**Kick-off memo: drill rig for coal mine roadways**

A drilling contractor that serves several collieries needs a crawler-mounted hydraulic rotary drill rig. Its crews bore gas-drainage and water-probe holes, move the rig often, and mend it where it stands. It must drive in as one machine, pump station included. We plan for 120 a year.

**Drilling**
- 4,000 N m on the string, and at least 200 r/min at lower torque.
- Push of 70 kN and pull of 130 kN.
- Holes to 300 m, from level to 30 degrees rising.
- The contractor's spiral rods are 73 mm in diameter, 1 m long and 22 kg each.
- The string must stay held if current or oil pressure fails.

**Moving, without rods**
- At most 3.5 m long, 1.7 m wide, 1.9 m high and 6.5 t.
- Ground pressure below 0.08 MPa, on wet clay floors.
- Slopes of 15 degrees.

**Site**
- 1,140 V three-phase for 55 kW, by trailing cable from a starter in the roadway. Cooling water comes from the roadway's main.
- The mines have roof props whose spigots need a socket 50 mm wide and 120 mm deep, and chains with floor bolts.
- Firedamp, coal dust and water. Electrical equipment must be flameproof, and exposed light alloy is barred.
- An emergency stop at the controls, and another beside the hole.

**Upkeep**
- Seals and worn slides must be changed underground with hand tools and a chain hoist.

**Our shop**
We are steel fabricators with a machine shop. The laser cuts steel up to 25 mm thick. At this volume we'll buy no forging or pressing dies.

**Design reasoning**

**What the holes ask for**

A 300 m string weighs 300 × 22 × 9.81 = 65 kN. At a friction of 0.5 in a level hole it takes 32 kN to move; in a hole rising at 30 degrees, 32 kN of it hangs on the rig. The rest of the 130 kN frees a jammed string. That pull, the torque and the roadway's size settle most of the machine.

**Bed and power pack side by side**

| Choice | Taken | Rejected, and why |
|---|---|---|
| Layout | Bed on the right half of the deck, pump set on the left | In line: 2,522 of bed plus 1,440 of pump set is 3.96 m. Stacked: the motor's 585 mm puts the head above 2.2 m |
| Head | Hollow spindle, rods pass through | Top drive: a stroke over 1,000 adds at least 440 mm of bed, which then overhangs the front jacks |
| Feed | One cylinder, barrel at the front | Barrel at the rear: pull falls to 84 kN. Chain doubling halves the force to 82 kN |
| Tilt | Two cylinders lying beside the bed | Upright: about 150 mm is free under the lowered nose, less than a cylinder's end fittings need |

The tracks have 300 mm shoes on a 1,440 wheelbase: 54 kN / (2 × 1,440 × 300) = 0.062 MPa. Shoes of 200 would give 0.094 and fail. A 15-degree slope needs 14 kN plus about 5 for rolling. Two drives of 3,500 N m on a 194 mm radius give 36 kN.

**Pulling harder than pushing**

The feed cylinder has a 100 bore and 780 stroke. Its full bore pulls the string: 7,854 mm² × 21 MPa = 165 kN, taken as 155 after losses. The ring area pushes with 84 kN before losses. The 70 mm rod sits between two limits: an 80 mm rod cuts the push to 59 kN, while a 50 mm rod, 1,857 mm between pins, would buckle at 184 kN. At 70 mm it buckles near 700 kN.

String and cylinder lie 385 mm apart, so full pull tips the carriage with 60 kN m. Its 850 mm length spreads this over bronze liners, and bolted keepers under the rails stop it lifting.

**Turning a string that passes through**

The motor can't sit on the spindle's axis, so it stands 372 mm above, clear of the rods. It gives 590 N m. Spur stages of 18:38 and 22:82 multiply this by 7.87, to 4,640 N m, or about 4,350 after losses. With 105 l/min it turns the spindle at about 80 r/min; at reduced displacement it reaches 240. The second stage carries 4,000 / 0.205 = 19.5 kN on 60 mm wide case-hardened teeth of module 5.

The case reaches below the carriage's top, through a window, which keeps the spindle low. Opposed tapered roller bearings carry the thrust.

**Two grips, one always shut**

In the chuck, oil at 16 MPa behind a rubber sleeve presses four jaws with about 130 kN each. Torque needs 4,000 / 0.0365 = 110 kN at the rod's surface. With full pull the sum is 190 kN, a grip factor of 0.37, so the jaws have teeth both ways. The oil enters the turning spindle through a floating iron ring with a 0.02 mm gap. Its leakage drains to the tank, so the lip seals see no pressure.

The clamp is shut by disc springs with 60 kN and opened by oil. A 32 kN string asks a grip factor of 32 / (2 × 60) = 0.27 of its toothed jaws. Oil raises the force to 200 kN for working. An interlock opens either grip only while the other holds. After a trip, an accumulator should keep the chuck shut for about 4 s while the clamp closes in 1 s. With the clamp open, a burst chuck hose would free the string for that second, so the accumulator must move to the head, behind a pilot-operated check valve; that costs a pilot hose. Still to be worked out are their seat on the head, the hose's way through the loop beside the carriage, and how the interlock releases the valve.

**Raising the bed and holding it**

The tilt cylinders get oil at 14 MPa and push with 110 kN each. With the bed down, their lever is 164 mm: 2 × 110 × 0.164 = 36 kN m, against an estimated 25 of weight. But full pull acts 370 mm above the pivot and adds 57 kN m nose-down. The cylinders can't hold that, so two struts clamp the nose. Each draws out in two pinned stages of 400 mm.

The bed tilts from 3.5 to 33.5 degrees. Running the rear jacks out 295 mm further over their 2,800 spacing lowers the nose by 6 degrees, to 2.5 below level.

**Standing still against the pull**

On a wet floor the rig's weight holds only 54 × 0.25 = 14 kN. Each corner therefore has two cylinders back to back: one lifts, the other carries the prop's socket. Four props at 150 kN press the feet down. With friction of 0.25 at the floor alone that holds 150 kN, and the weight adds 14. That's only 6% above the 155 kN of pull, on a guessed friction, so the friction must be measured and chains must take any shortfall. Lugs on the sides of the track frames take chains.

**Pieces, materials and processes**

| Family | Material | Process and what it asks |
|---|---|---|
| Deck, webs, frames, lugs to 25 mm | S355 | Laser-cut, welded; shaft seats bored afterwards |
| Pedestals, carriage plate, gear case cover, side tie lugs | S355 | Plasma-cut, as they are too thick for the laser; fits machined |
| Platform beams | S355 box | Sawn square |
| Cylinder barrels | S355 honed tube | Turned; one bore for all eleven |
| Jack rods, clamp pistons | 42CrMo4 | Turned, ground, chromed |
| Feed and tilt rods | S355 | Turned, ground, chromed |
| Gear case | Ductile iron | Sand-cast; 20 mm walls, 1 degree draft |
| Gears, toothed jaws | 16MnCr5 | Hobbed or milled, case-hardened, ground |
| Spindle, chuck body, pins | 42CrMo4 | Turned |
| Glands, pistons, oil ring | Ductile iron | Turned |
| Bushes, liners, gibs | Phosphor bronze | Turned or laser-cut |
| Tank, console | S235 | Laser-cut, rolled or bent |
| Chuck sleeve | NBR | Press-moulded |

Track chains, rollers, travel drives, motors, pumps, valves, bearings and seals are bought. No metal piece of ours needs a forging or pressing die.

**Oil, current and hoses**

The main pump gives 105 l/min at 25 MPa, 44 kW; the auxiliary gives 15 l/min at 21 MPa, 5 kW. At an assumed efficiency of 0.9 both take 54 kW, so the main pump's power regulator must hold them within the flameproof motor's 55. The pump's bell housing is cast iron. Hand levers control every movement, and two handwheels set feed pressure and motor displacement. Stop buttons sit on the console and on the tank near the clamp.

The jacks' hoses and the tracks' pressure hoses drop through a shaft under the console. Bed hoses cross near the pivot, where they move least, and those of the head loop beside the carriage. Load-holding valves sit on the cylinders, linked by steel pipe, so none of their hoses holds a load.

**Building and mending**

1. Weld the platform and track frames; fit the running gear.
2. Bolt on the jacks.
3. Set in the tilt cylinders and the welded, machined bed.
4. Fit feed cylinder, carriage, head, chuck and clamp, then the struts.
5. Set down the tank, pump set and console; run hoses.

Eleven cylinders share one piston and its seals. Keepers unbolt from below. Liners and gibs need the carriage hoisted off.

**Check against the brief**

- Torque: 4,350 N m by calculation with 25 MPa at the motor; to be tested, as valves and hoses take part of that pressure. 4,000 needs 23 MPa; if they take over 2, the pump's cut-off must rise. Speed: met, 240 r/min against 200.
- Push and pull: 84 × 155 / 165 = 79 and 155 kN by calculation, and only when anchored; to be tested, as the friction of the tipped slides comes off both. At an assumed 0.1 it takes at least 2 × 0.1 × 385 / 850 = 9%, leaving 72 and 141. So the push of 70 isn't shown, as rising holes add the head's weight; if it falls short, the feed rod must shrink to 63 mm, for 99 kN before losses.
- Level to 30 degrees: met, −2.5 to 33.5. Steeper falling holes need packing under the rear feet.
- 300 m depth: to be tested.
- String held on failure: missed for a burst chuck hose while the clamp is open. Otherwise provided for; grip and times to be tested.
- Size: met, within 3.5 × 1.7 × 1.9 m. Steelwork and valves measure 3.07 × 1.47 × 1.67 m; with hoses about 3.15 × 1.52 × 1.70.
- Mass: 5.5 t estimated, to be weighed. Ground pressure: met at that mass as a mean, 0.062 MPa against 0.08.
- Slope: the drives suffice, 36 kN against 19. But at the friction of 0.25 guessed above, the tracks would grip with only 54 × cos 15° × 0.25 = 13 kN. Their grousers should bite better than that, but it isn't shown for wet clay and must be tested; if the grip falls short, the shoes need deeper grousers, or the rig a winch.
- Supply, prop sockets and stops: met, with 1,140 V and 55 kW, 50 × 120 mm, and one stop on the console, one 0.5 m from the string. Cooling water: connected; the heat that the 15 kW cooler must carry is still to be worked out. Flameproofing and bought housings: to be confirmed by certificates.
- Upkeep: missed for the seals of the chuck's oil feed, which sit behind the spindle's shrunk-on gear, a workshop job. Before release they must come out with hand tools, or the contractor must agree to swap the whole head instead. The rest is provided for, to be tried underground.

Weak spots:
- A chain at 70 kN bends a tie lug 25 thick to 70,000 × 30 / (70 × 25² / 6) = 288 MPa, close to yield. A torn lug lets the chain whip, so those on the frames' sides are 40 thick: 70,000 × 30 / (70 × 40² / 6) = 113 MPa; the 15 mm frame plate behind them is still to be checked. The lug on top of each frame stays at 25, or it would touch the track's links; no anchor chain may be hooked to it, and a warning plate, not yet in the model, must say so.
- Pulling against the shut clamp puts an estimated 290 MPa in its mounting sleeves. The fatigue of their welds must be worked out before release, and the sleeves thickened if they fail it.
- Tilting against clamped struts bends their cross beam. At the pump's 21 MPa it would see an estimated 490 MPa. With about 85 kN in each strut, the pin holes of its sleeve would see 85,000 / (2 × 6.5 × 16) = 409 MPa and might stretch. As the struts hold the nose, the tilt section's reducing valve is set to 14 MPa. That leaves 490 × 14 / 21 = 327 MPa in the beam, which is 42CrMo4 and yields near 650 when quenched and tempered, and 409 × 14 / 21 = 273 MPa at the holes, and 36 kN m still lifts the 25.
- The struts must be unpinned and reset by hand for each large change of angle; the contractor is still to be asked whether that will do.

Open points, not yet in the model that follows:
- Holding up release: the accumulator's place, the push, the tracks' grip on slopes, the cooler's heat, the fatigue of the clamp's mounting sleeves, the warning plate for the top lugs, the seals of the chuck's oil feed, the holes of the side tie lugs, which must grow from 28 to 31 mm to clear the 28 mm pin of an 8.5 t shackle, and any stiffening that the frame plate behind the side tie lugs proves to need.

design.py (build123d, millimetres) builds the pieces and their assembly, and ends with product, the parts list, where each made piece names the folder of its shop programs. Its other words: bodies: what moves as one, the first standing still; joins: how the copies of a body hold; joints: a tree, each at 0 in the pose drawn; stops: copies that meet at the end of a range; loops: pins that close a linkage; couples: gears, screws, belts and cables; rolls: how it runs on the floor; springs: their two ends; cables: drawn only; order: each copy with the way it comes from, and how far; show: about six seconds of the product at work; along: threaded on before the wire is fixed; yearly: how many are made in a year; spec: the ratings, loads, sizes and flows of such a product; drives: what moves each axis; tools: tool points with their payload. Part 1 of 6:

FILE: design.py
"""Crawler-mounted hydraulic rotary drill rig for coal mine roadways, 4,000 N m, 55 kW. The hole lies toward +x."""

import math
from collections import defaultdict
from contextlib import contextmanager

from build123d import *


# ---------------------------------------------------------------- sizes

PITCH = {8: 1.25, 10: 1.5, 12: 1.75, 16: 2, 20: 2.5, 24: 3, 30: 3.5}  # ISO 261 coarse threads
CLEAR = {8: 9, 10: 11, 12: 13.5, 16: 17.5, 20: 22, 24: 26, 30: 33}  # ISO 273 medium holes
PORT_D, PORT_PITCH, PORT_STUD = 18, 1.5, 12  # ISO 9974 ports, M18 x 1.5
PORT_BOSS, PORT_HOLE, PORT_FLAT = (32, 16), 24, 1.5
PLUG_D, PLUG_PITCH, TANK_PLUG_D, NIPPLE_D = 12, 1.5, 24, 8  # DIN 906 taper plugs; DIN 71412 grease nipples
LUG_T = 20
TIGHT, PRESS = 0.03, 0.09  # interference of dowels, and of bronze bushes

# Platform
DECK_Z, DECK_T, DECK_X, DECK_Y = 605, 12, 1275, 695
CHEEK_T, CHEEK_GUSSET = 20, ((1005, 550), (1140, 445))
CORNER_X, CORNER_Z, CORNER_T = (1140, 1262), (390, 620), 10
END_T, END_Z, END_Y = 25, (328, 594), 733
BEAM_WALL = 8
END_BEAM = (120, 200)
LONG_BEAM, LONG_BEAM_Y = (100, 250), 300
CROSS_BEAM, CROSS_BEAM_X = 140, (-300, 400)
LUG_BEAM, LUG_BEAM_X = (120, 60), 100  # under the tilt cylinders' lugs
LUG_BEAM_Y = {"Near": (-DECK_Y, -LONG_BEAM_Y - LONG_BEAM[0] / 2), "Middle": (LONG_BEAM[0] / 2 - LONG_BEAM_Y, LONG_BEAM_Y - LONG_BEAM[0] / 2)}
LANE_Y = 110  # hoses run between bed and pump station
DRAIN_WAY, HOSE_HOLE, EARTH_AT = (480, 205), 70, (-790, 650)
TRIM_T, TRIM_LIP = 3, 6  # rubber round the edges that hoses pass
SHAFT_AT, SHAFT_SIZE, SHAFT_CORNER = (-1060, 540), (186, 240), 35  # the hose shaft under the console
BARREL_WAY_X, BARREL_WAY_W = (60, 290), 80  # openings in the deck under the tilt cylinders
CABLE_D, WATER_D, CABLE_Y, WATER_Y, GRIP_Z, GRIP_H = 36, 22, 150, (225, 290), 500, 40  # the supply lines are clamped to the rear end plate

# Tracks
TRACK_Y, SHOE_W, LINK_PITCH, WRAP_LINKS, RUN_LINKS = 550, 300, 120, 5, 12
LINK_R, LINK_Y, BUSHING_D, SHOE_T, GROUSER_H = 28, (25, 50), 32, 10, 20
PITCH_R = LINK_PITCH / 2 / math.sin(math.pi / 2 / WRAP_LINKS)
AXLE_Z = PITCH_R + LINK_R + SHOE_T + GROUSER_H
RAIL_Z = AXLE_Z - PITCH_R + LINK_R
SPROCKET_X = -705
IDLER_X = SPROCKET_X + RUN_LINKS * LINK_PITCH
IDLER_R = PITCH_R * math.cos(math.pi / 2 / WRAP_LINKS) - LINK_R
SPROCKET_T, SPROCKET_TIP_R, SPROCKET_TEETH = 25, 206, 20
HUB_D, HUB_FACE, HUB_PCD, HUB_SCREWS = 236, 135, 270, 8
DRIVE_SPIGOT, DRIVE_PCD, DRIVE_END = 190, 220, 260
FRAME_IN, FRAME_T, INNER_T, FRAME_Z, FRAME_NOSE = 75, 15, 25, (125, 360), 840
FRAME_TOP_X = (-470, 545)
ROLLER_X, ROLLER_D = (-400, -135, 130, 395), 120
ROLLER_Z = RAIL_Z + ROLLER_D / 2
AXLE_FLAT, AXLE_SHIM_T, ROLLER_SEAT = 28, 1, (880, 30, 10)  # the frame stands on flats of the axles' collars
AXLE_HALF = FRAME_IN - AXLE_SHIM_T / 2
ADJUSTER_Z, BULKHEAD_X, GREASE_WINDOW = 278, 190, (-20, 268)
RECOIL, RECOIL_COILS, RECOIL_PRELOAD = (122, 24, 240), 5.5, 40  # spring of 26 kN: outside, wire, fitted length
RECOIL_NUT = (60, 80, 11)  # KM 12 keeps the spring preloaded
RECOIL_THREAD = (-RECOIL[2] - RECOIL_PRELOAD - LUG_T - 30, -RECOIL[2] - LUG_T + 5)  # the nut starts while the spring is free
RECOIL_STROKE = 20
YOKE_H, YOKE_BACK, GUIDE_BAR = 54, 205, (270, 20)
YOKE_PLAY = (5, 3)  # across and upright, for a frame that stays as welded; the upper guide bars lie on the yoke
ADJUSTER_REACH = IDLER_X - YOKE_BACK - BULKHEAD_X - LUG_T - RECOIL[2]
SKID_X, FRAME_PAD, FRAME_PAD_X = (-540, -70), (165, 34), (385, 650)
TIE_LUG, TIE_LUG_T, SIDE_LUG_T, TIE_LUG_X, LIFT_LUG_X = 70, 25, 40, (-375, 345), 30

# Cylinders: all have one bore, and share pistons and seals
BORE, BARREL_D, SPIGOT_L = 100, 120, 8
GLAND_THREAD, GLAND_THREAD_L, GLAND_PILOT_L, GLAND_IN, GLAND_OUT = 105, 27, 51, 72, 15
GLAND_GROOVE = (93.6, 40)  # its root, and how far it lies inside the barrel
BACKED_GROOVE_W, BACKUP_T = 7, 1.5  # a groove for an O-ring of 4 mm cord and its back-up ring
PISTON_L, PISTON_SEAL, ROD_THREAD, ROD_TAIL, FINE_PITCH = 50, (85, 20), 36, 25, 2
PILOT_D, PILOT_L, PILOT_GROOVE = 40, 15, (35.2, 4)  # an O-ring 34 x 3 seals each piston on its rod
ROD_D, ROOF_ROD_D, ROD_SPARE, ROD_STUB = 70, 80, 10, (50, 12)
ROD_SEAL, WIPER = (6, 10), (5, 7)  # section: radial, axial
CAP_PORT_Z, ROD_PORT_BACK = 22, 61
DEAD_LENGTH = SPIGOT_L + ROD_TAIL + PISTON_L + GLAND_IN
BASE_PIN_D, BASE_REACH, BASE_TAIL, BASE_W = 40, 50, 35, 100
EYE_D, EYE_W, EYE_FLAT, SHAFT_D, BUSH_WALL = 130, 80, 55, 60, 4
BUSH_SEAT, BUSH_ALLOWANCE = SHAFT_D + 2 * BUSH_WALL, 0.12  # the seats are bored after welding; a bush closes by 0.07 as it is pressed in

# Jacks
JACK_X, JACK_Y, JACK_D, JACK_MID_Z, JACK_CAP_T = 1400, 625, 140, 855, 40
JACK_L = {"floor": 585, "roof": 355}
JACK_STROKE = {end: length - DEAD_LENGTH for end, length in JACK_L.items()}
JACK_FLANGE_W, JACK_RIB_T, JACK_RING_R, JACK_SCREWS = 216, 12, 82, (176, 55, 2, 4)
ROOF_ROD_L, PROP_SOCKET = 452, (50, 120)
FOOT_D, FOOT_H, FOOT_HUB_D, FOOT_DRAIN_D, FOOT_SCREW_Z = 200, 84, 92, 30, 71
BALL_R, BALL_Z, BALL_NECK_D, BALL_REACH, BALL_SWING = 34, 50, 48, 40, 8  # each foot swivels on its rod's ball end
FLOOR_ROD_L = JACK_L["floor"] + GLAND_OUT + ROD_SPARE - SPIGOT_L
FLOOR_OUT = JACK_MID_Z - JACK_CAP_T / 2 - SPIGOT_L - FLOOR_ROD_L - BALL_REACH - BALL_Z
JACKS = {"near front": (1, -1, 120), "far front": (1, 1, 60), "near rear": (-1, -1, 0), "far rear": (-1, 1, 0)}  # corner, and how far the roof rod is out

# Bed: u runs along it from the pivot, v across, w up
PIVOT_X, PIVOT_Z, BED_Y, BED_ANGLE, TILT_RANGE = -1230, 742, -335, 4.5, (-1, 29)  # the rear jacks dip the bed 6 degrees more, for level and falling holes
WEB_V, WEB_T, WEB_W, BED_U = 174, 20, (-120, 45), (-60, 2300)
FLOOR_T, BED_FRONT_T, RIB_U = 10, 40, (150, 1300, 1750)
FLOOR_TAB_U, FLOOR_TAB_L = (445, 900, 1470, 1995), 105
HOSE_REST_W, HOSE_REST_WINDOW, HOSE_REST_T = 280, (290, 165), 12
BRACKET_U, BRACKET_ROWS, FEED_HOSE_U, FEED_HOSE_W = (450, 850), (-35, -72), 1560, -40  # hose ways
BRACKET_WINDOW, BRACKET_WINDOW_V = (200, BRACKET_ROWS[0] - BRACKET_ROWS[1] + 40, 10), 116
RAIL_W, RAIL_H, RAIL_V = 80, 39, 190
RAIL_WELD = 14  # leg of the fillets on both sides of each web; the ground strip and the keeper stay clear of them
RAIL_STOCK, RAIL_STRIP = 0.5, RAIL_V + RAIL_W / 2 - WEB_V - WEB_T - RAIL_WELD - 2  # top, outer edge and a strip of the underside are ground on the welded and straightened bed
RAIL_UNDER = WEB_W[1] + RAIL_STOCK
RAIL_TOP = RAIL_UNDER + RAIL_H
TUBE_D, TUBE_BORE, PEDESTAL_T, SHAFT_HALF, DISC_D, DISC_T = 90, 65, 50, 320.3, 100, 12
TILT_V, TILT_EYE, TILT_BASE, TILT_L, TILT_PORT_ANGLE = 280, (2197, -167), (110, 658), 730, -5  # the cylinders' lever is 164 with the bed down
EAR_R, REST_T, TILT_SPARE = 62, 25, 4  # the webs' ears land on a rest before the cylinders are shut
PIVOT_TUBE_HALF, TILT_TUBE_HALF = SHAFT_HALF - PEDESTAL_T - 0.5, TILT_V - EYE_W / 2 - 0.5
BEAM_AT = (2412, 20)
POST_V, POST_FOOT, POST_D, POST_TOP = 315, (1186, 645), 70, 800
SLEEVE_D, LEG_D, LEG_HEAD_D, FOOT_PIN_D = 50, 35, 45, 25  # a sleeve and a leg draw out of each post for steep holes
STAGE_PLAY = 2  # the stages are tube and bar as sold
POST_BORE, SLEEVE_BORE = SLEEVE_D + STAGE_PLAY, LEG_D + STAGE_PLAY
RING_SOCKET, RING_WELD = 12, 3  # a socket centres the ring on the sleeve, and their weld lies in a groove
LEG_WELD = 6  # the leg's weld lies flush in a groove, so that the ring lands on the eye
LEG_SHOULDER, SLEEVE_RING, STAGE_STROKE, POST_CAP_D = 32, (60, 100), 400, 78
STAGE_STOP_Z, STAGE_SLOT, LEG_GROOVE_R = 60, (STAGE_STROKE + 12, 11), 13  # a screw in a slot ends each stage's travel, and the cap the collar's
STAGE_SLOT_Z = STAGE_STOP_Z + STAGE_STROKE + 10 / 2 - STAGE_SLOT[0] / 2
LOCK_PIN_D, LOCK_PITCH, LOCK_Z, LOCK_PULL, LOCK_TURN = 16, 100, 25, 85, 30  # pins, worked from the front, set the stages in steps, and the collar sets what lies between
COLLAR_W, COLLAR_H, COLLAR_GAP, COLLAR_EAR, COLLAR_SCREWS, COLLAR_SOCKET = 130, 80, 2, 20, (104, 48), 65
COLLAR_L = POST_V - WEB_V - WEB_T - 1
COLLAR_LOCK_Y = (74, 102)

# Feed
FEED_STROKE, FEED_OUT, FEED_BASE_U, FEED_W = 780, 120, 2125, -15
FEED_L = FEED_STROKE + DEAD_LENGTH
FEED_WELD = (8, 6)  # depth and width of the barrel's bevel, ISO 9692-1; it is welded through on to the base's spigot and dressed flush
FEED_ROD_L = FEED_L + GLAND_OUT + ROD_SPARE + ROD_STUB[1] - SPIGOT_L
FEED_EYE_U = FEED_BASE_U - BASE_REACH - SPIGOT_L - FEED_OUT - FEED_ROD_L - EYE_FLAT
CARRIAGE_U, CARRIAGE_V, CARRIAGE_T, CARRIAGE_WINDOW = (790, 1640), 280, 50, (1005, 1560, 135)
LINER_T, SIDE_BAR_W, KEEPER_T, KEEPER_W, SHIM_T = 10, 40, 20, 69, 0.5
KEEPER_LINER_T, NIPPLE_PITCHES, GREASE_WAY_IN = 5, (490, 720), 30
GIB_W, GIB_T, GIB_SHIM_T, GIB_PITCH = 30, 8, 2, 315  # the shims are chosen at assembly
CARRIAGE_W = RAIL_TOP + LINER_T
KEEPER_SCREW_U, LINER_SCREW_U = (835, 925, 1015, 1415, 1505, 1595), (850, 1215, 1580)
SIDE_BAR_V = RAIL_V + RAIL_W / 2 + 0.3 + GIB_T + GIB_SHIM_T + SIDE_BAR_W / 2
SADDLE_U, SADDLE = (1092, 1412), 80
GUSSETS = {"rear": 170, "front": 220}

# Rotary head: z runs along the spindle from the case's joint face, y up
SPINDLE_W, HEAD_U = 370, 1060
MODULES, TEETH, BACKLASH = (4, 5), ((18, 38), (22, 82)), 0.2
LAY_Y = MODULES[1] * sum(TEETH[1]) / 2
INPUT_Y = LAY_Y + MODULES[0] * sum(TEETH[0]) / 2
CASE_R, CASE_L, CASE_WALL, CASE_DRAFT, CASE_PARTING = 235, 175, 20, 1, 35
TOWER_R, TOWER_L, TOWER_FRONT_T, TOWER_PAD = (120, 65), 340, 30, (178, 5)
NOSE_R, NOSE_L, NOSE_ROOM_R, NOSE_BORE, NOSE_SEAT_L = 168, 380, 138, 230, 60
CASE_FOOT_X, CASE_FOOT_Y, CASE_FOOT_END, CASE_WEB_T = (232, 285), (-150, -40), 330, 25
SADDLE_H = SPINDLE_W + CASE_FOOT_Y[0] - CARRIAGE_W - CARRIAGE_T
CASE_SCREW_X, CASE_SCREW_Z, CASE_DOWEL = 255, (116, 199), (255, 295)
SCREW_SEAT = (235, 125)  # where it starts, and its length
INLET_X, INLET_Y, INLET_Z, INLET_CROSS_Y = -150, 140, 345, 56
DRAIN_PAD, FILLER_Z = (44, 3), 100
TOWER_PLUG_AT = (20, 160)  # an inspection plug on the tower's near flank: up the flank, and ahead of the parting
INLET_PAD = (37, 20)  # from the inlet to the pad's outer face, and to its front and back
COVER_T, MOTOR_SPIGOT, MOTOR_PCD, MOTOR_FLANGE, MOTOR_SHAFT = 40, (180, 9), 224, 204, 45  # ISO 3019-2 180 B4
BEARINGS = {"32024": (120, 180, 38), "32022": (110, 170, 38), "NJ 2210": (50, 90, 23), "6013": (65, 100, 18), "NJ 2206": (30, 62, 20)}
FRONT_BEARING_Z, REAR_BEARING_Z, LAY_BEARING_Z, INPUT_BEARING_Z = 270, -39, (-25, 405), (-20, 319)
SPINDLE_Z, SPINDLE_BORE, SPINDLE_LAND, SPINDLE_FLANGE, GEAR_SEAT, SPINDLE_TAIL = (-90, 450), 80, 130, (200, 30), 118, 100
BULL_Z, BULL_FACE, BULL_HUB, LAY_GEAR_Z, LAY_GEAR_FACE, LAY_HUB = 35, 60, (165, 100), 250, 45, (90, 35)
LAY_SEAT_Z = (LAY_GEAR_Z - LAY_HUB[1], LAY_GEAR_Z + LAY_GEAR_FACE)
KEYS = {"spindle": (32, 18, 90, 11), "lay": (18, 11, 70, 7)}  # DIN 6885: width, height, length, depth in the shaft
SHRINK = {"spindle": 0.06, "lay": 0.04}  # the gears go on warm, and their fits carry the torque
SPLINE_MODULE, SPLINE_TEETH, SPLINE_BACKLASH = 2, 21, 0.06  # DIN 5480 45 x 2 x 21, 9H/9g
SPLINE_BORE, SPLINE_FLOOR, SPLINE_ROOT, SPLINE_TIP = (MOTOR_SHAFT + share * SPLINE_MODULE for share in (-2, 0.1, -2.3, -0.2))  # of the hub, and of the shaft
KEYWAY_R, LEAD_IN = 0.6, 2
SLEEVE_FLANGE, SLEEVE_PCD, SLEEVE_SCREWS, OILWAY_R = (330, 25), 296, 16, 53
SLEEVE_RING_Z, SLEEVE_FEED_Z, SLEEVE_PLAY, SLEEVE_THROAT = (328, 367), 356, 0.08, SPINDLE_LAND + 0.6
OIL_RING_SEAT, OIL_RING_Z, OIL_RING_FLOAT, LAND_PLAY = 165, (324, 400), 0.3, 0.04  # the chuck's oil is held by the narrow gap in a ring that floats with the spindle
OIL_RING_GROOVE = (158.6, 21)  # root, and the outer walls from the middle: the oil presses as much outside the ring as inside
OIL_RING_MID, RING_SCREW_SINK = sum(OIL_RING_Z) / 2, 60  # a screw's tip stands loose in the ring and keeps it from turning
LEAK_D, LEAK_WAY_R, LEAK_PORT_Z, ROTARY_SEAL_Z = 168, 73.5, 392.5, 314.5  # what passes the gap runs off to the tank ahead of the seals
REAR_CAP_D, REAR_CAP_PCD, REAR_CAP_BORE, REAR_CAP_L, REAR_CAP_SPIGOT = 230, 200, 156, 45, (180, 4)
FRONT_PLATE_T, DRUM_D, DRUM_END, DRUM_SPIGOT, DRUM_PCD, DRUM_COVER_T = 12, 160, 470, 110, 136, 14
LAY_SHIM_T, LAY_FLOAT = 1, 0.5
LAY_SEAL, LAY_SEAL_Z, DRUM_BORE = (60, 80, 8), 391, 72  # the layshaft's front bearing stands above the oil in a rising hole, so it is sealed off and greased
CASE_RIB_ANGLES, CASE_RIB_T, CASE_BLENDS = (45, 135), 20, (6, 12)

# Chuck
CHUCK_D, CHUCK_Z, CHUCK_BORE, CHUCK_SEAM_Z = 280, (445, 520, 687, 726), 210, (498, 535, 710)
CHUCK_PCD, SHELL_SCREWS, CHUCK_MOUNT_PCD, CHUCK_SCREWS, CHUCK_PIN_R, CHUCK_OIL_R = 245, 16, 156, 8, 96, 120
GUIDE_D, GUIDE_BODY_D, GUIDE_FLANGE_T, GUIDE_SPIGOT, RUBBER_SQUEEZE = 120, 176, 15, 10, 2.5
JAW_TONGUE, JAW_BACK, JAW_BACK_R, JAW_TRAVEL = (40, 96), (80, 104), 64, 3
JAW_SPRING, JAW_SPRING_FREE, JAW_SPRING_PITCH, JAW_SPRING_SEAT_R = (14, 2.5, 28), 36, 60, 44  # outside, wire, fitted length
SEAL_LAND = 20  # the sleeve's ends are squeezed on the guide alone, clear of the jaws
TOOTH_PITCH, TOOTH_DEPTH, TOOTH_GAP_R, CHUCK_ROWS, CLAMP_ROWS = 7, 1.5, 4, 13, 15  # round grooves across the jaws hold the rod's thrust
FLUTE_PITCH, FLUTE_DEPTH, FLUTES, CLAMP_TOOTH_ANGLES = 5, 2.2, 7, (30, 37, 44, 51)  # sharp teeth along them hold its torque
JAW_CORNER = 11
JAW_Z = (CHUCK_Z[1] + GUIDE_FLANGE_T + CHUCK_Z[2]) / 2
DRILL_ROD_D, DRILL_ROD_L, STRING_U, GROOVE_LEAD, REGRIP = 73, 1000, 300, 400, 600

# Clamp: x runs along the rod from the pistons' axis, z up
CLAMP_U, CLAMP_T, CLAMP_X, CLAMP_Z, CLAMP_V = 2075, 25, (-130, 170), (-255, 157), 75
CLAMP_PLATE, TIE_RODS, TIE_ROD_D, CLAMP_PLATE_V = (270, 330), (176, 250), 30, 205
CLAMP_D, CLAMP_BORE, CLAMP_RAM, CLAMP_SPIGOT, CLAMP_CAP_D, CLAMP_CAP_V = 210, 160, 90, 130, 200, (190, 295)
CLAMP_HEAD_V, DISC_SPRINGS, CLAMP_TRAVEL, CLAMP_PORT_V = (147, 180), (140, 72, 8, 10, 92), 4, 137  # discs: outside, bore, thickness, count, height
CLAMP_JAW, CLAMP_TONGUE, CLAMP_FORK_V, JAW_PIN_V, JAW_PIN, CLAMP_FACE_V = (110, 72), (60, 24), (52, 78), 63, (16, 245), 20
MOUNT_X, MOUNT_Z, CLAMP_BASE_U, CLAMP_SCREW_U = (-78, 100), -223, (1925, 2295), (1946, 2085, 2268)
MOUNT_SLEEVE_D, MOUNT_SLEEVE_L, MOUNT_SLEEVE_EDGE = 80, 2 * (CLAMP_PLATE_V - 1), 10  # each sleeve is welded through both cheeks and reaches from lug to lug
MOUNT_SEAT_D, MOUNT_SEAT_MOUTH = MOUNT_SLEEVE_D + 0.4, 60  # its seats in the cheeks are open below

# Pump station and console
PUMP_Y, MOTOR_X, MOTOR_PAD, MOTOR_H, MOTOR_FEET, MOTOR_FOOT_C = 405, 20, (460, 80, 40), 250, (349, 406), 168  # IEC 250M, B35
PUMP_Z = DECK_Z + MOTOR_PAD[2] + MOTOR_H
MOTOR_FEET_X = MOTOR_X - MOTOR_FOOT_C - MOTOR_FEET[0] / 2
BELL_L, BELL_PCD, BELL_SPIGOT, PUMP_PCD = 265, 500, (450, 5), 162  # IEC FF500; SAE C four-bolt
COOLER_AT, COOLER_FEET = (440, 590), (280, 150)
TANK_X, TANK_Y, TANK_SIDE, TANK_TOP, TANK_WALL, TANK_PLATE_T, TANK_BEND = 975, 410, 570, 1280, 4, 8, 32
TANK_SCREWS = ((-305, -240), (-305, 240), (-225, -305), (160, -305))
SUCTION_AT, SIGHT_AT, DRAINS_AT, FILTER_AT, FILLER_AT, TANK_PLUG_AT = (5, 110), (-160, 500), (190, 190), (-130, 120), (-120, -170), (0, -220)
MANHOLE_AT, MANHOLE_D, MANHOLE_RIM_D, MANHOLE_PCD, MANHOLE_SCREWS = (115, 0), 250, 330, 295, 8
MANHOLE_RING_T, MANHOLE_COVER_T, GASKET_T, GASKET_SQUEEZE = 15, 6, 2.5, 0.5
STOP_POST_AT, STOP_POST = (25, -240), (80, 100, 6)
CONSOLE_X, CONSOLE_Y, CONSOLE_W, CONSOLE_DEPTH, CONSOLE_TOP, CONSOLE_T, CONSOLE_FLOOR_T, CONSOLE_PLATE_T = -1115, 500, 400, 380, 1100, 3, 8, 10  # it stands a cowl's length from the motor's air inlet
CONSOLE_SCREWS = ((-20, -120), (172, -120), (172, 140))
BANK_Y, BANK_SECTIONS, BANK_PITCH, BANK_SCREWS = (-35, 115), 8, 36, (350, 70)
SECTION = {name: k for k, name in enumerate(("near track", "far track", "rotation", "fast feed", "slow feed", "chuck", "clamp", "tilt"))}  # of the drilling bank
VALVE_BLOCKS = {"Feed selector": ("fast feed", "slow feed"), "Grip interlock": ("chuck", "clamp")}  # each hangs under its two sections, on a bar across the console's open side
BLOCK_SIZE, BLOCK_DROP, BLOCK_TAIL, BLOCK_SCREWS, VALVE_BAR = (68, 150, 100), 100, 20, 40, (40, 8)
PANEL_H, PANEL_FOOT, GAUGE_X, GAUGE_Z = 210, 45, (-100, 0, 100), 145
STOP_AT, STOP_HOLE = (-150, 420), 30.5  # on the console's wall that faces the driver, below the levers


def on_bed(u, w, tilt=0):
    """Where a point of the bed lies, as x and z."""
    a = math.radians(BED_ANGLE + tilt)
    return PIVOT_X + u * math.cos(a) - w * math.sin(a), PIVOT_Z + u * math.sin(a) + w * math.cos(a)


TILT_SHUT, TILT_NOW, TILT_OPEN = (math.dist(TILT_BASE, on_bed(*TILT_EYE, tilt)) for tilt in (TILT_RANGE[0], 0, TILT_RANGE[1]))
TILT_CLOSED = math.floor(TILT_SHUT) - TILT_SPARE
TILT_ROD_L = TILT_CLOSED - BASE_REACH - SPIGOT_L - EYE_FLAT
TILT_STROKE = math.ceil(TILT_OPEN) - TILT_CLOSED
TILT_TAIL = ROD_TAIL + TILT_L - DEAD_LENGTH - TILT_STROKE
TILT_OUT = TILT_NOW - TILT_CLOSED
REST_X, REST_EYE_Z = on_bed(*TILT_EYE, TILT_RANGE[0])
REST_H = round(REST_EYE_Z - EAR_R - DECK_Z, 1)
POST_START = LEG_SHOULDER + SLEEVE_RING[1]
POST_L = POST_TOP - POST_START

# ---------------------------------------------------------------- sketches and holes that many pieces use

UP = (Align.CENTER, Align.CENTER, Align.MIN)
DOWN = (Align.CENTER, Align.CENTER, Align.MAX)
CUT = Mode.SUBTRACT
SIDES = (-1, 1)


def at(x=0, y=0, z=0, z_dir=(0, 0, 1), x_dir=None):
    return Plane((x, y, z), x_dir or ((0, 1, 0) if z_dir[0] else (1, 0, 0)), z_dir).location


def polar(r, angle):
    return r * math.cos(math.radians(angle)), r * math.sin(math.radians(angle))


def circle_of(diameter, count, start=0):
    return [polar(diameter / 2, start + 360 * k / count) for k in range(count)]


def grid_of(dx, dy, nx=2, ny=2):
    return [((i - (nx - 1) / 2) * dx, (j - (ny - 1) / 2) * dy) for i in range(nx) for j in range(ny)]


def outline(*corners):
    """A flat face through corners (x, y) or (x, y, radius)."""
    points = [c[:2] for c in corners]
    if sum(a[0] * b[1] - a[1] * b[0] for a, b in zip(points, points[1:] + points[:1])) < 0:
        points.reverse()
    face = Face(Wire.make_polygon(points))
    for x, y, radius in (c for c in corners if len(c) > 2):
        face = face.fillet_2d(radius, [face.vertices().sort_by_distance((x, y, 0))[0]])
    return face


def half_section(*corners):
    """Half the section of a turned piece, through corners (diameter, z) or (diameter, z, chamfer)."""
    spots, points = [Vector(c[0] / 2, c[1]) for c in corners], []
    for k, corner in enumerate(corners):
        neighbours = (spots[k - 1], spots[(k + 1) % len(spots)])
        points += [spots[k] + (n - spots[k]).normalized() * corner[2] for n in neighbours] if len(corner) > 2 else [spots[k]]
    return Plane.XZ * outline(*[(p.X, p.Y) for p in points])


def hull(a, a_radius, b, b_radius):
    """Two circles and their tangents."""
    way, lean = math.degrees(math.atan2(b[1] - a[1], b[0] - a[0])), math.degrees(math.acos((a_radius - b_radius) / math.dist(a, b)))
    rim = lambda centre, r, angle: Vector(centre) + Vector(polar(r, way + angle))
    return Face(Wire([Edge.make_three_point_arc(*(rim(b, b_radius, t) for t in (-lean, 0, lean))), Edge.make_line(rim(b, b_radius, lean), rim(a, a_radius, lean)),
                      Edge.make_three_point_arc(*(rim(a, a_radius, t) for t in (lean, 180, -lean))), Edge.make_line(rim(a, a_radius, -lean), rim(b, b_radius, -lean))]))


def lug_outline(radius, height, left, right):
    """A round head about the origin, on a straight foot that lies height below it."""
    touch = lambda x, side: polar(radius, math.degrees(math.atan2(-height, x) + side * math.acos(radius / math.hypot(x, height))))
    a, b = touch(right, 1), touch(-left, -1)
    return Face(Wire([Edge.make_line((-left, -height), (right, -height)), Edge.make_line((right, -height), a), Edge.make_three_point_arc(a, (0, radius), b), Edge.make_line(b, (-left, -height))]))


def involute(base, r):
    """The angle through which the involute of that base circle has turned at radius r."""
    pressure = math.acos(min(base / r, 1))
    return math.tan(pressure) - pressure


def gear_outline(module, teeth):
    """Involute teeth, 20 degrees; the first stands on +x."""
    pitch_r, alpha = module * teeth / 2, math.radians(20)
    base, root, tip = pitch_r * math.cos(alpha), pitch_r - 1.25 * module, pitch_r + module
    half = lambda r: math.degrees((math.pi * module / 2 - BACKLASH) / 2 / pitch_r + involute(base, pitch_r) - involute(base, r))
    blend = 2.4 * module / math.sqrt(teeth)  # height of the fillet that the hob leaves at the root
    fillet_spots = [(root + up * blend, half(root + up * blend) + math.degrees(aside * blend / root)) for up, aside in ((0, 0.75), (0.27, 0.27), (1, 0))]
    start, foot, edges = max(base, root + blend), fillet_spots[0][1], []
    radii = [start + (tip - start) * f for f in (0, 0.15, 0.4, 0.7, 1)]
    for k in range(teeth):
        middle, step = 360 * k / teeth, 360 / teeth
        for side in SIDES:
            flank = [polar(r, middle + side * half(r)) for r in radii]
            edges += [Edge.make_three_point_arc(*flank[:3]), Edge.make_three_point_arc(*flank[2:])]
            edges.append(Edge.make_three_point_arc(*(polar(r, middle + side * angle) for r, angle in fillet_spots)))
            if root + blend < start:
                edges.append(Edge.make_line(polar(root + blend, middle + side * half(start)), flank[0]))
        edges.append(Edge.make_three_point_arc(*(polar(tip, middle + s * half(tip)) for s in (-1, 0, 1))))
        edges.append(Edge.make_three_point_arc(polar(root, middle + foot), polar(root, middle + step / 2), polar(root, middle + step - foot)))
    return Face(Wire(edges))


def tapped(size, depth, pitch=None):
    """The sizes of a blind tapped hole: thread, and a core hole that leaves room for the tap's lead and the drill's point."""
    pitch = pitch or PITCH[size]
    return dict(radius=(size - pitch) / 2, depth=depth + 4 * pitch, counter_bore_radius=size / 2, counter_bore_depth=depth)


def grease_way(depth):
    """The sizes of a drilling whose mouth is tapped for a grease nipple."""
    return {**tapped(NIPPLE_D, 9), "depth": depth}


def reamed(size, fit, depth):
    """The sizes of a blind dowel hole, with room for the drill's point."""
    return dict(radius=(size + fit) / 2, depth=depth + 0.4 * size)


def ring(bore, outside, length, edge=0):
    """A plain ring, standing on z = 0."""
    c = (edge,) if edge else ()
    with BuildPart() as part:
        revolve(half_section((bore, 0, *c), (outside, 0, *c), (outside, length, *c), (bore, length, *c)))
    return part.part


def plate(length, width, thickness, holes=(), diameter=0):
    """A rectangular plate or bar, standing on z = 0."""
    with BuildPart() as part:
        Box(length, width, thickness, align=UP)
        if holes:
            with Locations(*holes):
                Hole(diameter / 2)
    return part.part


def lug(radius, height, left, right, bore, thickness=LUG_T):
    with BuildPart() as part:
        extrude(lug_outline(radius, height, left, right), thickness, dir=(0, 0, 1))
        Hole(bore / 2)
    return part.part


def box_beam(width, height, length):
    with BuildPart() as part:
        with BuildSketch():
            RectangleRounded(width, height, 2 * BEAM_WALL)
            RectangleRounded(width - 2 * BEAM_WALL, height - 2 * BEAM_WALL, BEAM_WALL, mode=CUT)
        extrude(amount=length / 2, both=True)
        with Locations(at(0, -height / 2, 0, (0, -1, 0))):
            Hole(5, BEAM_WALL + 2)  # vent and drain
    return part.part


def headed_pin(diameter, grip, head=6):
    """A pin with a head under z = 0 and a groove for its DIN 471 ring beyond the grip."""
    groove, width, _ = CIRCLIPS[diameter]
    shank, end = diameter - 0.2, grip + width + 6
    with BuildPart() as part:
        revolve(half_section((0, -head), (diameter + 10, -head, 1), (diameter + 10, 0), (shank, 0), (shank, grip + 0.5), (groove, grip + 0.5),
                             (groove, grip + 0.65 + width), (shank, grip + 0.65 + width), (shank, end, 1.5), (0, end)))
    return part.part


CIRCLIPS = {25: (23.9, 1.2, 33), 40: (37.5, 1.75, 48), 60: (57, 2, 70)}  # DIN 471: groove, thickness, outside

# ---------------------------------------------------------------- platform


def make_deck_plate():
    with BuildPart() as part:
        with BuildSketch():
            Rectangle(2 * DECK_X, 2 * DECK_Y)
            with Locations(SHAFT_AT):
                RectangleRounded(*SHAFT_SIZE, SHAFT_CORNER, mode=CUT)
            with Locations(DRAIN_WAY):
                Circle(HOSE_HOLE / 2, mode=CUT)
            with Locations((TANK_X + TANK_PLUG_AT[0], TANK_Y + TANK_PLUG_AT[1])):
                Circle(25, mode=CUT)  # reaches the tank's plug
            with Locations(*[(sum(BARREL_WAY_X) / 2, BED_Y + side * TILT_V) for side in SIDES]):
                RectangleRounded(BARREL_WAY_X[1] - BARREL_WAY_X[0], BARREL_WAY_W, 15, mode=CUT)
        extrude(amount=DECK_T)
        for (x, y), holes in (((TANK_X, TANK_Y), TANK_SCREWS), ((CONSOLE_X, CONSOLE_Y), CONSOLE_SCREWS), (COOLER_AT, grid_of(*COOLER_FEET)), (EARTH_AT, [(0, 0)])):
            with Locations(*[(x + dx, y + dy) for dx, dy in holes]):
                Hole(12 / 2)  # M12
    return part.part


def make_cheek():
    half = [(DECK_X, DECK_Z), (DECK_X, END_Z[0]), (DECK_X - 8, END_Z[0]), (DECK_X - 65, CORNER_Z[0]), (CORNER_X[0], CORNER_Z[0]), CHEEK_GUSSET[1], (*CHEEK_GUSSET[0], 20)]
    with BuildPart() as part:
        extrude(outline(*half, *[(-x, *rest) for x, *rest in reversed(half)]), CHEEK_T)
    return part.part


def make_corner_plate():
    with BuildPart() as part:
        with BuildSketch():
            RectangleRounded(CORNER_X[1] - CORNER_X[0], CORNER_Z[1] - CORNER_Z[0], 8)
        extrude(amount=CORNER_T)
    return part.part


def make_end_plate():
    return plate(2 * END_Y, END_Z[1] - END_Z[0], END_T, [(side * JACK_Y + y, z) for side in SIDES for y, z in grid_of(*JACK_SCREWS)], 20)  # M20


def make_end_beam():
    return box_beam(*END_BEAM, 2 * DECK_Y)


def make_long_beam():
    return box_beam(*LONG_BEAM, 2 * (DECK_X - END_BEAM[0]))


def make_cross_beam():
    return box_beam(CROSS_BEAM, CROSS_BEAM, 2 * (TRACK_Y - FRAME_IN - INNER_T))


def make_near_lug_beam():
    return box_beam(*LUG_BEAM, LUG_BEAM_Y["Near"][1] - LUG_BEAM_Y["Near"][0])


def make_middle_lug_beam():
    return box_beam(*LUG_BEAM, LUG_BEAM_Y["Middle"][1] - LUG_BEAM_Y["Middle"][0])


def make_pedestal():
    return lug(DISC_D / 2 + 5, PIVOT_Z - DECK_Z, DECK_X + PIVOT_X, 95, SHAFT_D, PEDESTAL_T)


def make_tilt_lug():
    return lug(40, TILT_BASE[1] - DECK_Z, 60, 40, BASE_PIN_D)


def make_post_lug():
    return lug(26, POST_FOOT[1] - DECK_Z, 40, 40, FOOT_PIN_D)


def make_bed_rest():
    return plate(2 * (WEB_V + 2 * WEB_T), REST_H, REST_T)


def make_motor_pad():
    return plate(*MOTOR_PAD, grid_of(MOTOR_FEET[0], 0, 2, 1), 20)  # M20


# ---------------------------------------------------------------- track units


def frame_side(rear):
    low, high = FRAME_Z
    return outline((rear, low), (FRAME_NOSE - 65, low, 10), (FRAME_NOSE, low + 70, 10), (FRAME_NOSE, high, 10), (rear, high))


def make_outer_frame_plate():
    with BuildPart() as part:
        with BuildSketch():
            add(frame_side(SPROCKET_X + 140))
            with Locations((SPROCKET_X, AXLE_Z)):
                Circle(SPROCKET_TIP_R + 2, mode=CUT)
            with Locations(GREASE_WINDOW):
                RectangleRounded(78, 78, 8, mode=CUT)  # reaches the adjuster's grease nipple
            with Locations((IDLER_X + 45, AXLE_Z + 15)):
                SlotOverall(80, 32, mode=CUT)
        extrude(amount=FRAME_T)
        with Locations(*[(x, ROLLER_Z) for x in ROLLER_X]):
            Hole(CLEAR[12] / 2)
    return part.part


def make_inner_frame_plate():
    with BuildPart() as part:
        with BuildSketch():
            add(frame_side(SPROCKET_X))
            with Locations((SPROCKET_X, AXLE_Z)):
                Circle(150)
        extrude(amount=INNER_T)
        with Locations((SPROCKET_X, AXLE_Z)):
            Hole(DRIVE_SPIGOT / 2)
            with Locations(*circle_of(DRIVE_PCD, HUB_SCREWS)):
                Hole(CLEAR[16] / 2)
        with Locations(*[(x, ROLLER_Z) for x in ROLLER_X]):
            Hole(CLEAR[12] / 2)
    return part.part


def make_frame_top():
    return plate(FRAME_TOP_X[1] - FRAME_TOP_X[0], 2 * FRAME_IN, FRAME_T)


def make_frame_pad():
    return plate(*FRAME_PAD, FRAME_T)


def make_bulkhead():
    return plate(2 * FRAME_IN, 2 * (FRAME_Z[1] - FRAME_T - ADJUSTER_Z), LUG_T, [(0, 0)], 64)


def make_guide_bar():
    return plate(*GUIDE_BAR, LUG_T)


def make_roller_seat():
    return plate(*ROLLER_SEAT)


def make_roller_shim():
    """Its thickness is chosen to fill the gap between the axle and the welded frame."""
    return ring(CLEAR[12], 2 * AXLE_FLAT - 2, AXLE_SHIM_T)


def make_skid():
    (rear, front), top = SKID_X, 2 * AXLE_Z - RAIL_Z - 0.5
    with BuildPart() as part:
        extrude(outline((FRAME_TOP_X[0] + 10, FRAME_Z[1]), (front - 30, FRAME_Z[1]), (front, top - 25), (front - 40, top, 60), (rear + 40, top, 60), (rear, top - 15), (rear, top - 30)), LUG_T)
    return part.part


def tie_lug(thickness):
    with BuildPart() as part:
        extrude(outline((-TIE_LUG / 2, 0), (TIE_LUG / 2, 0), (TIE_LUG / 2, 60, 20), (-TIE_LUG / 2, 60, 20)), thickness)
        with Locations((0, 30)):
            Hole(14)
    return part.part


def make_tie_lug():
    return tie_lug(TIE_LUG_T)


def make_side_tie_lug():
    return tie_lug(SIDE_LUG_T)


def make_sprocket():
    seat, step = BUSHING_D / 2 + 0.2, 360 / SPROCKET_TEETH
    flank = polar(seat, 115)
    with BuildPart() as part:
        with BuildSketch():
            Circle(SPROCKET_TIP_R)
            with PolarLocations(PITCH_R, SPROCKET_TEETH, step):
                Circle(seat, mode=CUT)
                add(outline(flank, (flank[0], -flank[1]), (flank[0] + 25, -flank[1] - 11.7), (flank[0] + 25, flank[1] + 11.7)), mode=CUT)
        extrude(amount=SPROCKET_T)
        Hole(HUB_D / 2)
        with Locations(*circle_of(HUB_PCD, HUB_SCREWS)):
            Hole(CLEAR[16] / 2)
    return part.part


def make_recoil_spring():
    outside, wire, length = RECOIL
    return ring(outside - 2 * wire, outside, length)


def make_track():
    """The closed chain with its triple-grouser shoes, about the sprocket's axis."""
    run = RUN_LINKS * LINK_PITCH
    pins = [(k * LINK_PITCH, -PITCH_R) for k in range(RUN_LINKS)] + [(run + x, y) for x, y in (polar(PITCH_R, 180 * k / WRAP_LINKS - 90) for k in range(WRAP_LINKS))]
    pins += [(run - x, -y) for x, y in pins]
    links = [Location(((a[0] + b[0]) / 2, (a[1] + b[1]) / 2), math.degrees(math.atan2(b[1] - a[1], b[0] - a[0]))) for a, b in zip(pins, pins[1:] + pins[:1])]
    half, face = LINK_PITCH / 2 - 4, -LINK_R - SHOE_T
    grousers = [(x + dx, face - dy) for x in (-42, 0, 42) for dx, dy in ((-9, 0), (-5, GROUSER_H), (5, GROUSER_H), (9, 0))]
    with BuildPart() as part:
        with BuildSketch(*[Plane.XY.offset(z) for z in (LINK_Y[0], -LINK_Y[1])]):
            with Locations(*links):
                SlotCenterToCenter(LINK_PITCH, 2 * LINK_R)
                RectangleRounded(44, 24, 8, mode=CUT)
        extrude(amount=LINK_Y[1] - LINK_Y[0])
        with Locations(*pins):
            Cylinder(BUSHING_D / 2, 2 * LINK_Y[1] + 6)
        with BuildSketch():
            with Locations(*links):
                add(outline((half, face), (half, 1 - LINK_R), (-half, 1 - LINK_R), (-half, face), *grousers))
        extrude(amount=SHOE_W / 2, both=True)
    return part.part


def make_travel_motor():
    """The fixed part of the travel drive; z points inboard from the track's middle."""
    with BuildPart() as part:
        revolve(half_section((0, -60), (140, -60), (140, 53), (250, 53), (250, FRAME_IN), (DRIVE_SPIGOT - 0.3, FRAME_IN), (DRIVE_SPIGOT - 0.3, FRAME_IN + INNER_T),
                             (165, FRAME_IN + INNER_T), (165, DRIVE_END - 20, 10), (0, DRIVE_END - 20)))
        with Locations((0, 0, DRIVE_END - 20)):
            with GridLocations(70, 0, 2, 1):
                Cylinder(15, 20, align=UP)
            Cylinder(9, 20, align=UP)  # case drain
        with Locations(*[(x, y, FRAME_IN) for x, y in circle_of(DRIVE_PCD, HUB_SCREWS)]):
            Hole(16 / 2, 30)
    return part.part


def make_travel_hub():
    flange = SPROCKET_T / 2
    with BuildPart() as part:
        revolve(half_section((0, -HUB_FACE), (HUB_D - 0.3, -HUB_FACE, 5), (HUB_D - 0.3, flange), (300, flange), (300, flange + 22), (HUB_D, flange + 22), (HUB_D, 52.5), (140.1, 52.5), (140.1, -60.1), (0, -60.1)))
        with Locations(*[(x, y, flange) for x, y in circle_of(HUB_PCD, HUB_SCREWS)]):
            Hole(16 / 2, 25)
        with Locations((0, 0, -HUB_FACE)):
            add(ring(HUB_D - 36, HUB_D - 32, 2), mode=CUT)  # seam of the end cover
            with PolarLocations(HUB_D / 2 - 32, 8):
                Cylinder(7, 4, align=DOWN)  # its screws
            with PolarLocations(50, 2, 45):
                Cylinder(12, 4, align=DOWN)  # oil plugs
    return part.part


def make_idler_wheel():
    tread, rib = 2 * IDLER_R - 0.1, LINK_Y[0] - 2
    half = [(45.1, 50), (110, 50), (130, 15), (tread - 50, 15), (tread - 30, 50), (tread, 50), (tread, rib), (tread + 26, rib - 3)]
    with BuildPart() as part:
        revolve(half_section(*half, *[(d, -z) for d, z in reversed(half)]))
    return part.part


def make_idler_yoke():
    with BuildPart() as part:
        with Locations((25 - YOKE_BACK / 2, 0)):
            Box(YOKE_BACK + 50, YOKE_H, 2 * FRAME_IN - YOKE_PLAY[0])
        with Locations((20, 0)):
            Box(2 * YOKE_BACK, YOKE_H, 100.4, mode=CUT)
        with Locations((10 - YOKE_BACK, ADJUSTER_Z - AXLE_Z)):
            Box(20, 70, 100)
        Cylinder(45 / 2, 110)
        with Locations(at(-YOKE_BACK, ADJUSTER_Z - AXLE_Z, 0, (-1, 0, 0))):
            Hole(24 / 2, 20)  # M24, for the adjuster's ram
    return part.part


def make_track_adjuster():
    """A grease cylinder; z = 0 at the spring's front seat."""
    reach, (start, end), stop = ADJUSTER_REACH, RECOIL_THREAD, RECOIL_STROKE - RECOIL[2]
    with BuildPart() as part:
        revolve(half_section((0, -440), (12, -440), (12, -420), (30, -420), (30, start), (RECOIL_NUT[0], start, 2), (RECOIL_NUT[0], end), (63.4, end, 1),
                             (63.4, stop), (72, stop, 0.5), (72, 0), (108, 0), (108, 15), (40, 15), (40, reach), (24, reach), (24, reach + 18, 1), (0, reach + 18)))
    return part.part


def make_roller_shell():
    half = [(40.1, 62), (ROLLER_D, 62, 3), (ROLLER_D, LINK_Y[0] - 2), (ROLLER_D + 16, LINK_Y[0] - 6)]
    with BuildPart() as part:
        revolve(half_section(*half, *[(d, -z, *c) for d, z, *c in reversed(half)]))
    return part.part


def make_roller_axle():
    half = [(0, AXLE_HALF), (64, AXLE_HALF), (64, 62.1), (40, 62.1)]
    with BuildPart() as part:
        revolve(half_section(*half, *[(d, -z) for d, z in reversed(half)]))
        split(bisect_by=Plane.XZ.offset(-AXLE_FLAT))
        with Locations(*[at(0, 0, side * AXLE_HALF, (0, 0, side)) for side in SIDES]):
            Hole(12 / 2, 26)
    return part.part


# ---------------------------------------------------------------- cylinders and jacks


def barrel(outside, length):
    """Honed tube; z = 0 at the closed end, the ports look along +x."""
    with BuildPart() as part:
        revolve(half_section((BORE, 0), (outside, 0), (outside, length, 2), (GLAND_THREAD, length), (GLAND_THREAD, length - GLAND_THREAD_L), (GLAND_THREAD + 0.6, length - GLAND_THREAD_L),
                             (GLAND_THREAD + 0.6, length - GLAND_THREAD_L - 5), (BORE + 2, length - GLAND_THREAD_L - 5), (BORE, length - GLAND_THREAD_L - 8)))
        with Locations(*[at(outside / 2, 0, z, (1, 0, 0)) for z in (CAP_PORT_Z, length - ROD_PORT_BACK)]):
            Hole(PORT_HOLE / 2, (outside - BORE) / 2 + 3)
    return part.part


def make_port_boss():
    """z = 0 on the barrel."""
    outside, height = PORT_BOSS
    with BuildPart() as part:
        revolve(half_section((PORT_D, -6), (PORT_HOLE - 0.2, -6, 0.5), (PORT_HOLE - 0.2, 0), (outside, 0), (outside, height, 1), (PORT_D, height)))
    return part.part


def make_jack_barrel():
    return barrel(JACK_D, JACK_L["floor"])


def make_roof_barrel():
    return barrel(JACK_D, JACK_L["roof"])


def make_tilt_barrel():
    return barrel(BARREL_D, TILT_L)


def make_feed_barrel():
    depth, width = FEED_WELD
    with BuildPart() as part:
        add(barrel(BARREL_D, FEED_L))
        revolve(half_section((BARREL_D - 2 * depth, 0), (BARREL_D, 0), (BARREL_D, width)), mode=CUT)
    return part.part


def gland(rod):
    """z = 0 at the barrel's mouth; M105 x 2."""
    pilot, seal, wiper = BORE - 0.1, rod + 2 * ROD_SEAL[0], rod + 2 * WIPER[0]
    root, depth = GLAND_GROOVE
    with BuildPart() as part:
        revolve(half_section((rod, -GLAND_IN, 1), (92, -GLAND_IN, 1), (92, -GLAND_PILOT_L), (pilot, -GLAND_PILOT_L, 1),
                             (pilot, -depth - BACKED_GROOVE_W), (root, -depth - BACKED_GROOVE_W), (root, -depth), (pilot, -depth), (pilot, 2 - GLAND_THREAD_L),  # O-ring groove
                             (GLAND_THREAD, 2 - GLAND_THREAD_L, 1.5), (GLAND_THREAD, -5), (GLAND_THREAD - 3, -5), (GLAND_THREAD - 3, 0), (BARREL_D - 2, 0), (BARREL_D - 2, GLAND_OUT, 2),
                             (wiper, GLAND_OUT), (wiper, GLAND_OUT - WIPER[1]), (rod, GLAND_OUT - WIPER[1]), (rod, -10), (seal, -10), (seal, -10 - ROD_SEAL[1]), (rod, -10 - ROD_SEAL[1])))
        with Locations(*[(x, y, GLAND_OUT) for x, y in circle_of(103, 2)]):
            Hole(4, 8)  # for a pin spanner
    return part.part


def make_gland():
    return gland(ROD_D)


def make_roof_gland():
    return gland(ROOF_ROD_D)


def make_piston():
    (groove, width), outside = PISTON_SEAL, BORE - 0.2
    land, seat = (PISTON_L - width) / 2, PISTON_L - PILOT_L - 1
    with BuildPart() as part:
        revolve(half_section((ROD_THREAD, -PILOT_L), (52, -PILOT_L, 1), (52, 0), (outside, 0, 1), (outside, land), (groove, land), (groove, land + width), (outside, land + width), (outside, PISTON_L, 1),
                             (PILOT_D, PISTON_L, 2), (PILOT_D, seat), (ROD_THREAD, seat)))
        with Locations(*circle_of(70, 2)):
            Hole(4, 8)  # for a pin spanner
    return part.part

def rod_tail(tail, diameter):
    """The inner end of a piston rod: the tail that stops on the cap, M36 x 2 for the piston, its relief, the pilot with its O-ring groove, and the shoulder."""
    start, shoulder, pilot, (groove, width) = tail - PILOT_L, tail + PISTON_L, PILOT_D - 0.06, PILOT_GROOVE
    step_z, ring_z = shoulder - PILOT_L, shoulder - (PILOT_L + width) / 2
    return [(0, 0), (32, 0, 1), (32, start), (ROD_THREAD, start, 1.5), (ROD_THREAD, step_z - 5), (33, step_z - 5), (33, step_z), (pilot, step_z, 1),
            (pilot, ring_z), (groove, ring_z), (groove, ring_z + width), (pilot, ring_z + width), (pilot, shoulder), (diameter - 0.1, shoulder, 2)]


def make_floor_rod():
    centre = FLOOR_ROD_L + BALL_REACH
    with BuildPart() as part:
        with Locations((0, 0, centre)):
            Sphere(BALL_R - 0.1)
        split(bisect_by=Plane.XY.offset(centre + BALL_R - 2), keep=Keep.BOTTOM)
        revolve(half_section(*rod_tail(ROD_TAIL, ROD_D), (ROD_D - 0.1, FLOOR_ROD_L - 6), (BALL_NECK_D, FLOOR_ROD_L + 5), (BALL_NECK_D, centre), (0, centre)))
    return part.part


def make_roof_rod():
    with BuildPart() as part:
        revolve(half_section(*rod_tail(ROD_TAIL, ROOF_ROD_D), (ROOF_ROD_D - 0.1, ROOF_ROD_L, 2), (0, ROOF_ROD_L)))
        with Locations((0, 0, ROOF_ROD_L)):
            Hole(PROP_SOCKET[0] / 2, PROP_SOCKET[1])  # takes the spigot of a roof prop
    return part.part


def eye_rod(tail, length):
    stub, reach = ROD_STUB
    with BuildPart() as part:
        revolve(half_section(*rod_tail(tail, ROD_D), (ROD_D - 0.1, length - reach, 2), (stub, length - reach), (stub, length), (0, length)))
    return part.part


def make_tilt_rod():
    return eye_rod(TILT_TAIL, TILT_ROD_L)


def make_feed_rod():
    return eye_rod(ROD_TAIL, FEED_ROD_L)


EYE_NIPPLE = at(-EYE_D / 2, 0, EYE_W / 2, (-1, 0, 0))
BASE_NIPPLE = at(0, 0, -BASE_REACH - BASE_TAIL, (0, 0, -1))


def make_rod_eye():
    with BuildPart() as part:
        revolve(half_section((BUSH_SEAT, 0), (EYE_D, 0, 3), (EYE_D, EYE_W, 3), (BUSH_SEAT, EYE_W, 1)))
        split(bisect_by=Plane.YZ.offset(EYE_FLAT), keep=Keep.BOTTOM)
        with Locations(EYE_NIPPLE):
            CounterBoreHole(**grease_way((EYE_D - SHAFT_D) / 2))
    return part.part


def make_bush():
    with BuildPart() as part:
        add(ring(SHAFT_D + BUSH_ALLOWANCE, BUSH_SEAT + PRESS, EYE_W, 0.8))
        with Locations(EYE_NIPPLE):
            Hole(NIPPLE_D / 2, EYE_D / 2)  # for grease
    return part.part


def make_cylinder_base():
    """z = 0 where the barrel is welded on; the pin runs along x."""
    end = -BASE_REACH - BASE_TAIL
    with BuildPart() as part:
        revolve(half_section((0, end), (BARREL_D, end, 15), (BARREL_D, 0), (BORE - 0.4, 0), (BORE - 0.4, SPIGOT_L, 1), (0, SPIGOT_L)))
        with Locations(*[(side * (BASE_W / 2 + 10), 0, -6) for side in SIDES]):
            Box(20, BARREL_D, -end, align=DOWN, mode=CUT)
        with Locations(at(0, 0, -BASE_REACH, (1, 0, 0))):
            Hole(BASE_PIN_D / 2)
        with Locations(BASE_NIPPLE):
            CounterBoreHole(**grease_way(BASE_TAIL))
    return part.part


def make_jack_cap():
    half = [(0, JACK_CAP_T / 2 + SPIGOT_L), (BORE - 0.4, JACK_CAP_T / 2 + SPIGOT_L, 1), (BORE - 0.4, JACK_CAP_T / 2), (JACK_D, JACK_CAP_T / 2)]
    with BuildPart() as part:
        revolve(half_section(*half, *[(d, -z, *c) for d, z, *c in reversed(half)]))
    return part.part


def make_jack_flange():
    return plate(JACK_FLANGE_W, END_Z[1] - END_Z[0], LUG_T, grid_of(*JACK_SCREWS), CLEAR[20])


def make_jack_rib():
    return lug(JACK_RING_R, JACK_X - DECK_X - END_T - LUG_T, JACK_FLANGE_W / 2, JACK_FLANGE_W / 2, JACK_D + 0.2, JACK_RIB_T)


def make_jack_bar():
    """Welded between barrel and flange, it carries the jack's thrust."""
    return plate(40, END_Z[1] - END_Z[0] - 2 * JACK_RIB_T, JACK_X - JACK_D / 2 - DECK_X - END_T - LUG_T)


FOOT_SCREWS = [at(0, side * FOOT_HUB_D / 2, FOOT_SCREW_Z, (0, side, 0)) for side in SIDES]


def make_jack_foot():
    """Two screws reach into the neck behind the rod's ball, and carry the foot when it is lifted."""
    with BuildPart() as part:
        revolve(half_section((FOOT_DRAIN_D, 0), (FOOT_D, 0, 2), (FOOT_D, 18), (FOOT_HUB_D, 36), (FOOT_HUB_D, FOOT_H, 1), (2 * BALL_R, FOOT_H, 1), (2 * BALL_R, BALL_Z), (FOOT_DRAIN_D, BALL_Z)))
        with Locations((0, 0, BALL_Z)):
            Sphere(BALL_R, arc_size2=0, align=DOWN, mode=CUT)
        with Locations(*FOOT_SCREWS):
            Hole(10 / 2, FOOT_HUB_D / 2 - BALL_R + 2)  # M10
    return part.part


def make_base_pin():
    return headed_pin(BASE_PIN_D, BASE_W + 2 + 2 * LUG_T)


def make_eye_pin():
    return headed_pin(SHAFT_D, EYE_W + 2 + 2 * LUG_T)


# ---------------------------------------------------------------- bed, struts and carriage


def bed_web(openings=()):
    (rear, front), (low, high) = BED_U, WEB_W
    with BuildPart() as part:
        with BuildSketch():
            add(outline((rear, -60), (-20, low), (front + 30, low), (BEAM_AT[0] + 34, BEAM_AT[1] - 34), (BEAM_AT[0], high), (75, high), (60, 65), (rear, 65, 20)))
            with Locations(BEAM_AT):
                Circle(50)
            with Locations(Location(TILT_EYE, 180)):
                add(lug_outline(EAR_R, low - TILT_EYE[1], 90, 90))
            with Locations(*[(u, low) for u in FLOOR_TAB_U]):
                Rectangle(FLOOR_TAB_L + 1, 2 * FLOOR_T, mode=CUT)
            with Locations((0, 0), TILT_EYE):
                Circle(TUBE_D / 2 + 0.1, mode=CUT)
            with Locations(BEAM_AT):
                Circle(SHAFT_D / 2 + 0.3, mode=CUT)
            for u, w, diameter in openings:
                with Locations((u, w)):
                    Circle(diameter / 2, mode=CUT)
        extrude(amount=WEB_T)
    return part.part


def make_near_web():
    return bed_web()


def make_far_web():
    return bed_web([(FEED_EYE_U, FEED_W, 76), (FEED_BASE_U, FEED_W, 56), (FEED_HOSE_U, FEED_HOSE_W, HOSE_HOLE)])  # for the feed cylinder's pins and hoses


def make_bed_floor():
    """Its tabs lie in notches of the webs."""
    length = BED_U[1] - BED_FRONT_T
    with BuildPart() as part:
        add(plate(length, 2 * WEB_V, FLOOR_T, grid_of(400, 0, 5, 1), 120))  # with drain holes
        with Locations(*[(u - length / 2, 0) for u in FLOOR_TAB_U]):
            Box(FLOOR_TAB_L, 2 * (WEB_V + WEB_T + 5), FLOOR_T, align=UP)
    return part.part


def make_hose_rest():
    """Stands across the bed's rear end, under the flushing hose."""
    with BuildPart() as part:
        with BuildSketch():
            add(outline((-WEB_V, -60), (WEB_V, -60), (WEB_V, HOSE_REST_W, 20), (-WEB_V, HOSE_REST_W, 20)))
            with Locations((0, RAIL_TOP + HOSE_REST_WINDOW[1] / 2)):
                RectangleRounded(*HOSE_REST_WINDOW, 15, mode=CUT)
        extrude(amount=HOSE_REST_T)
    return part.part
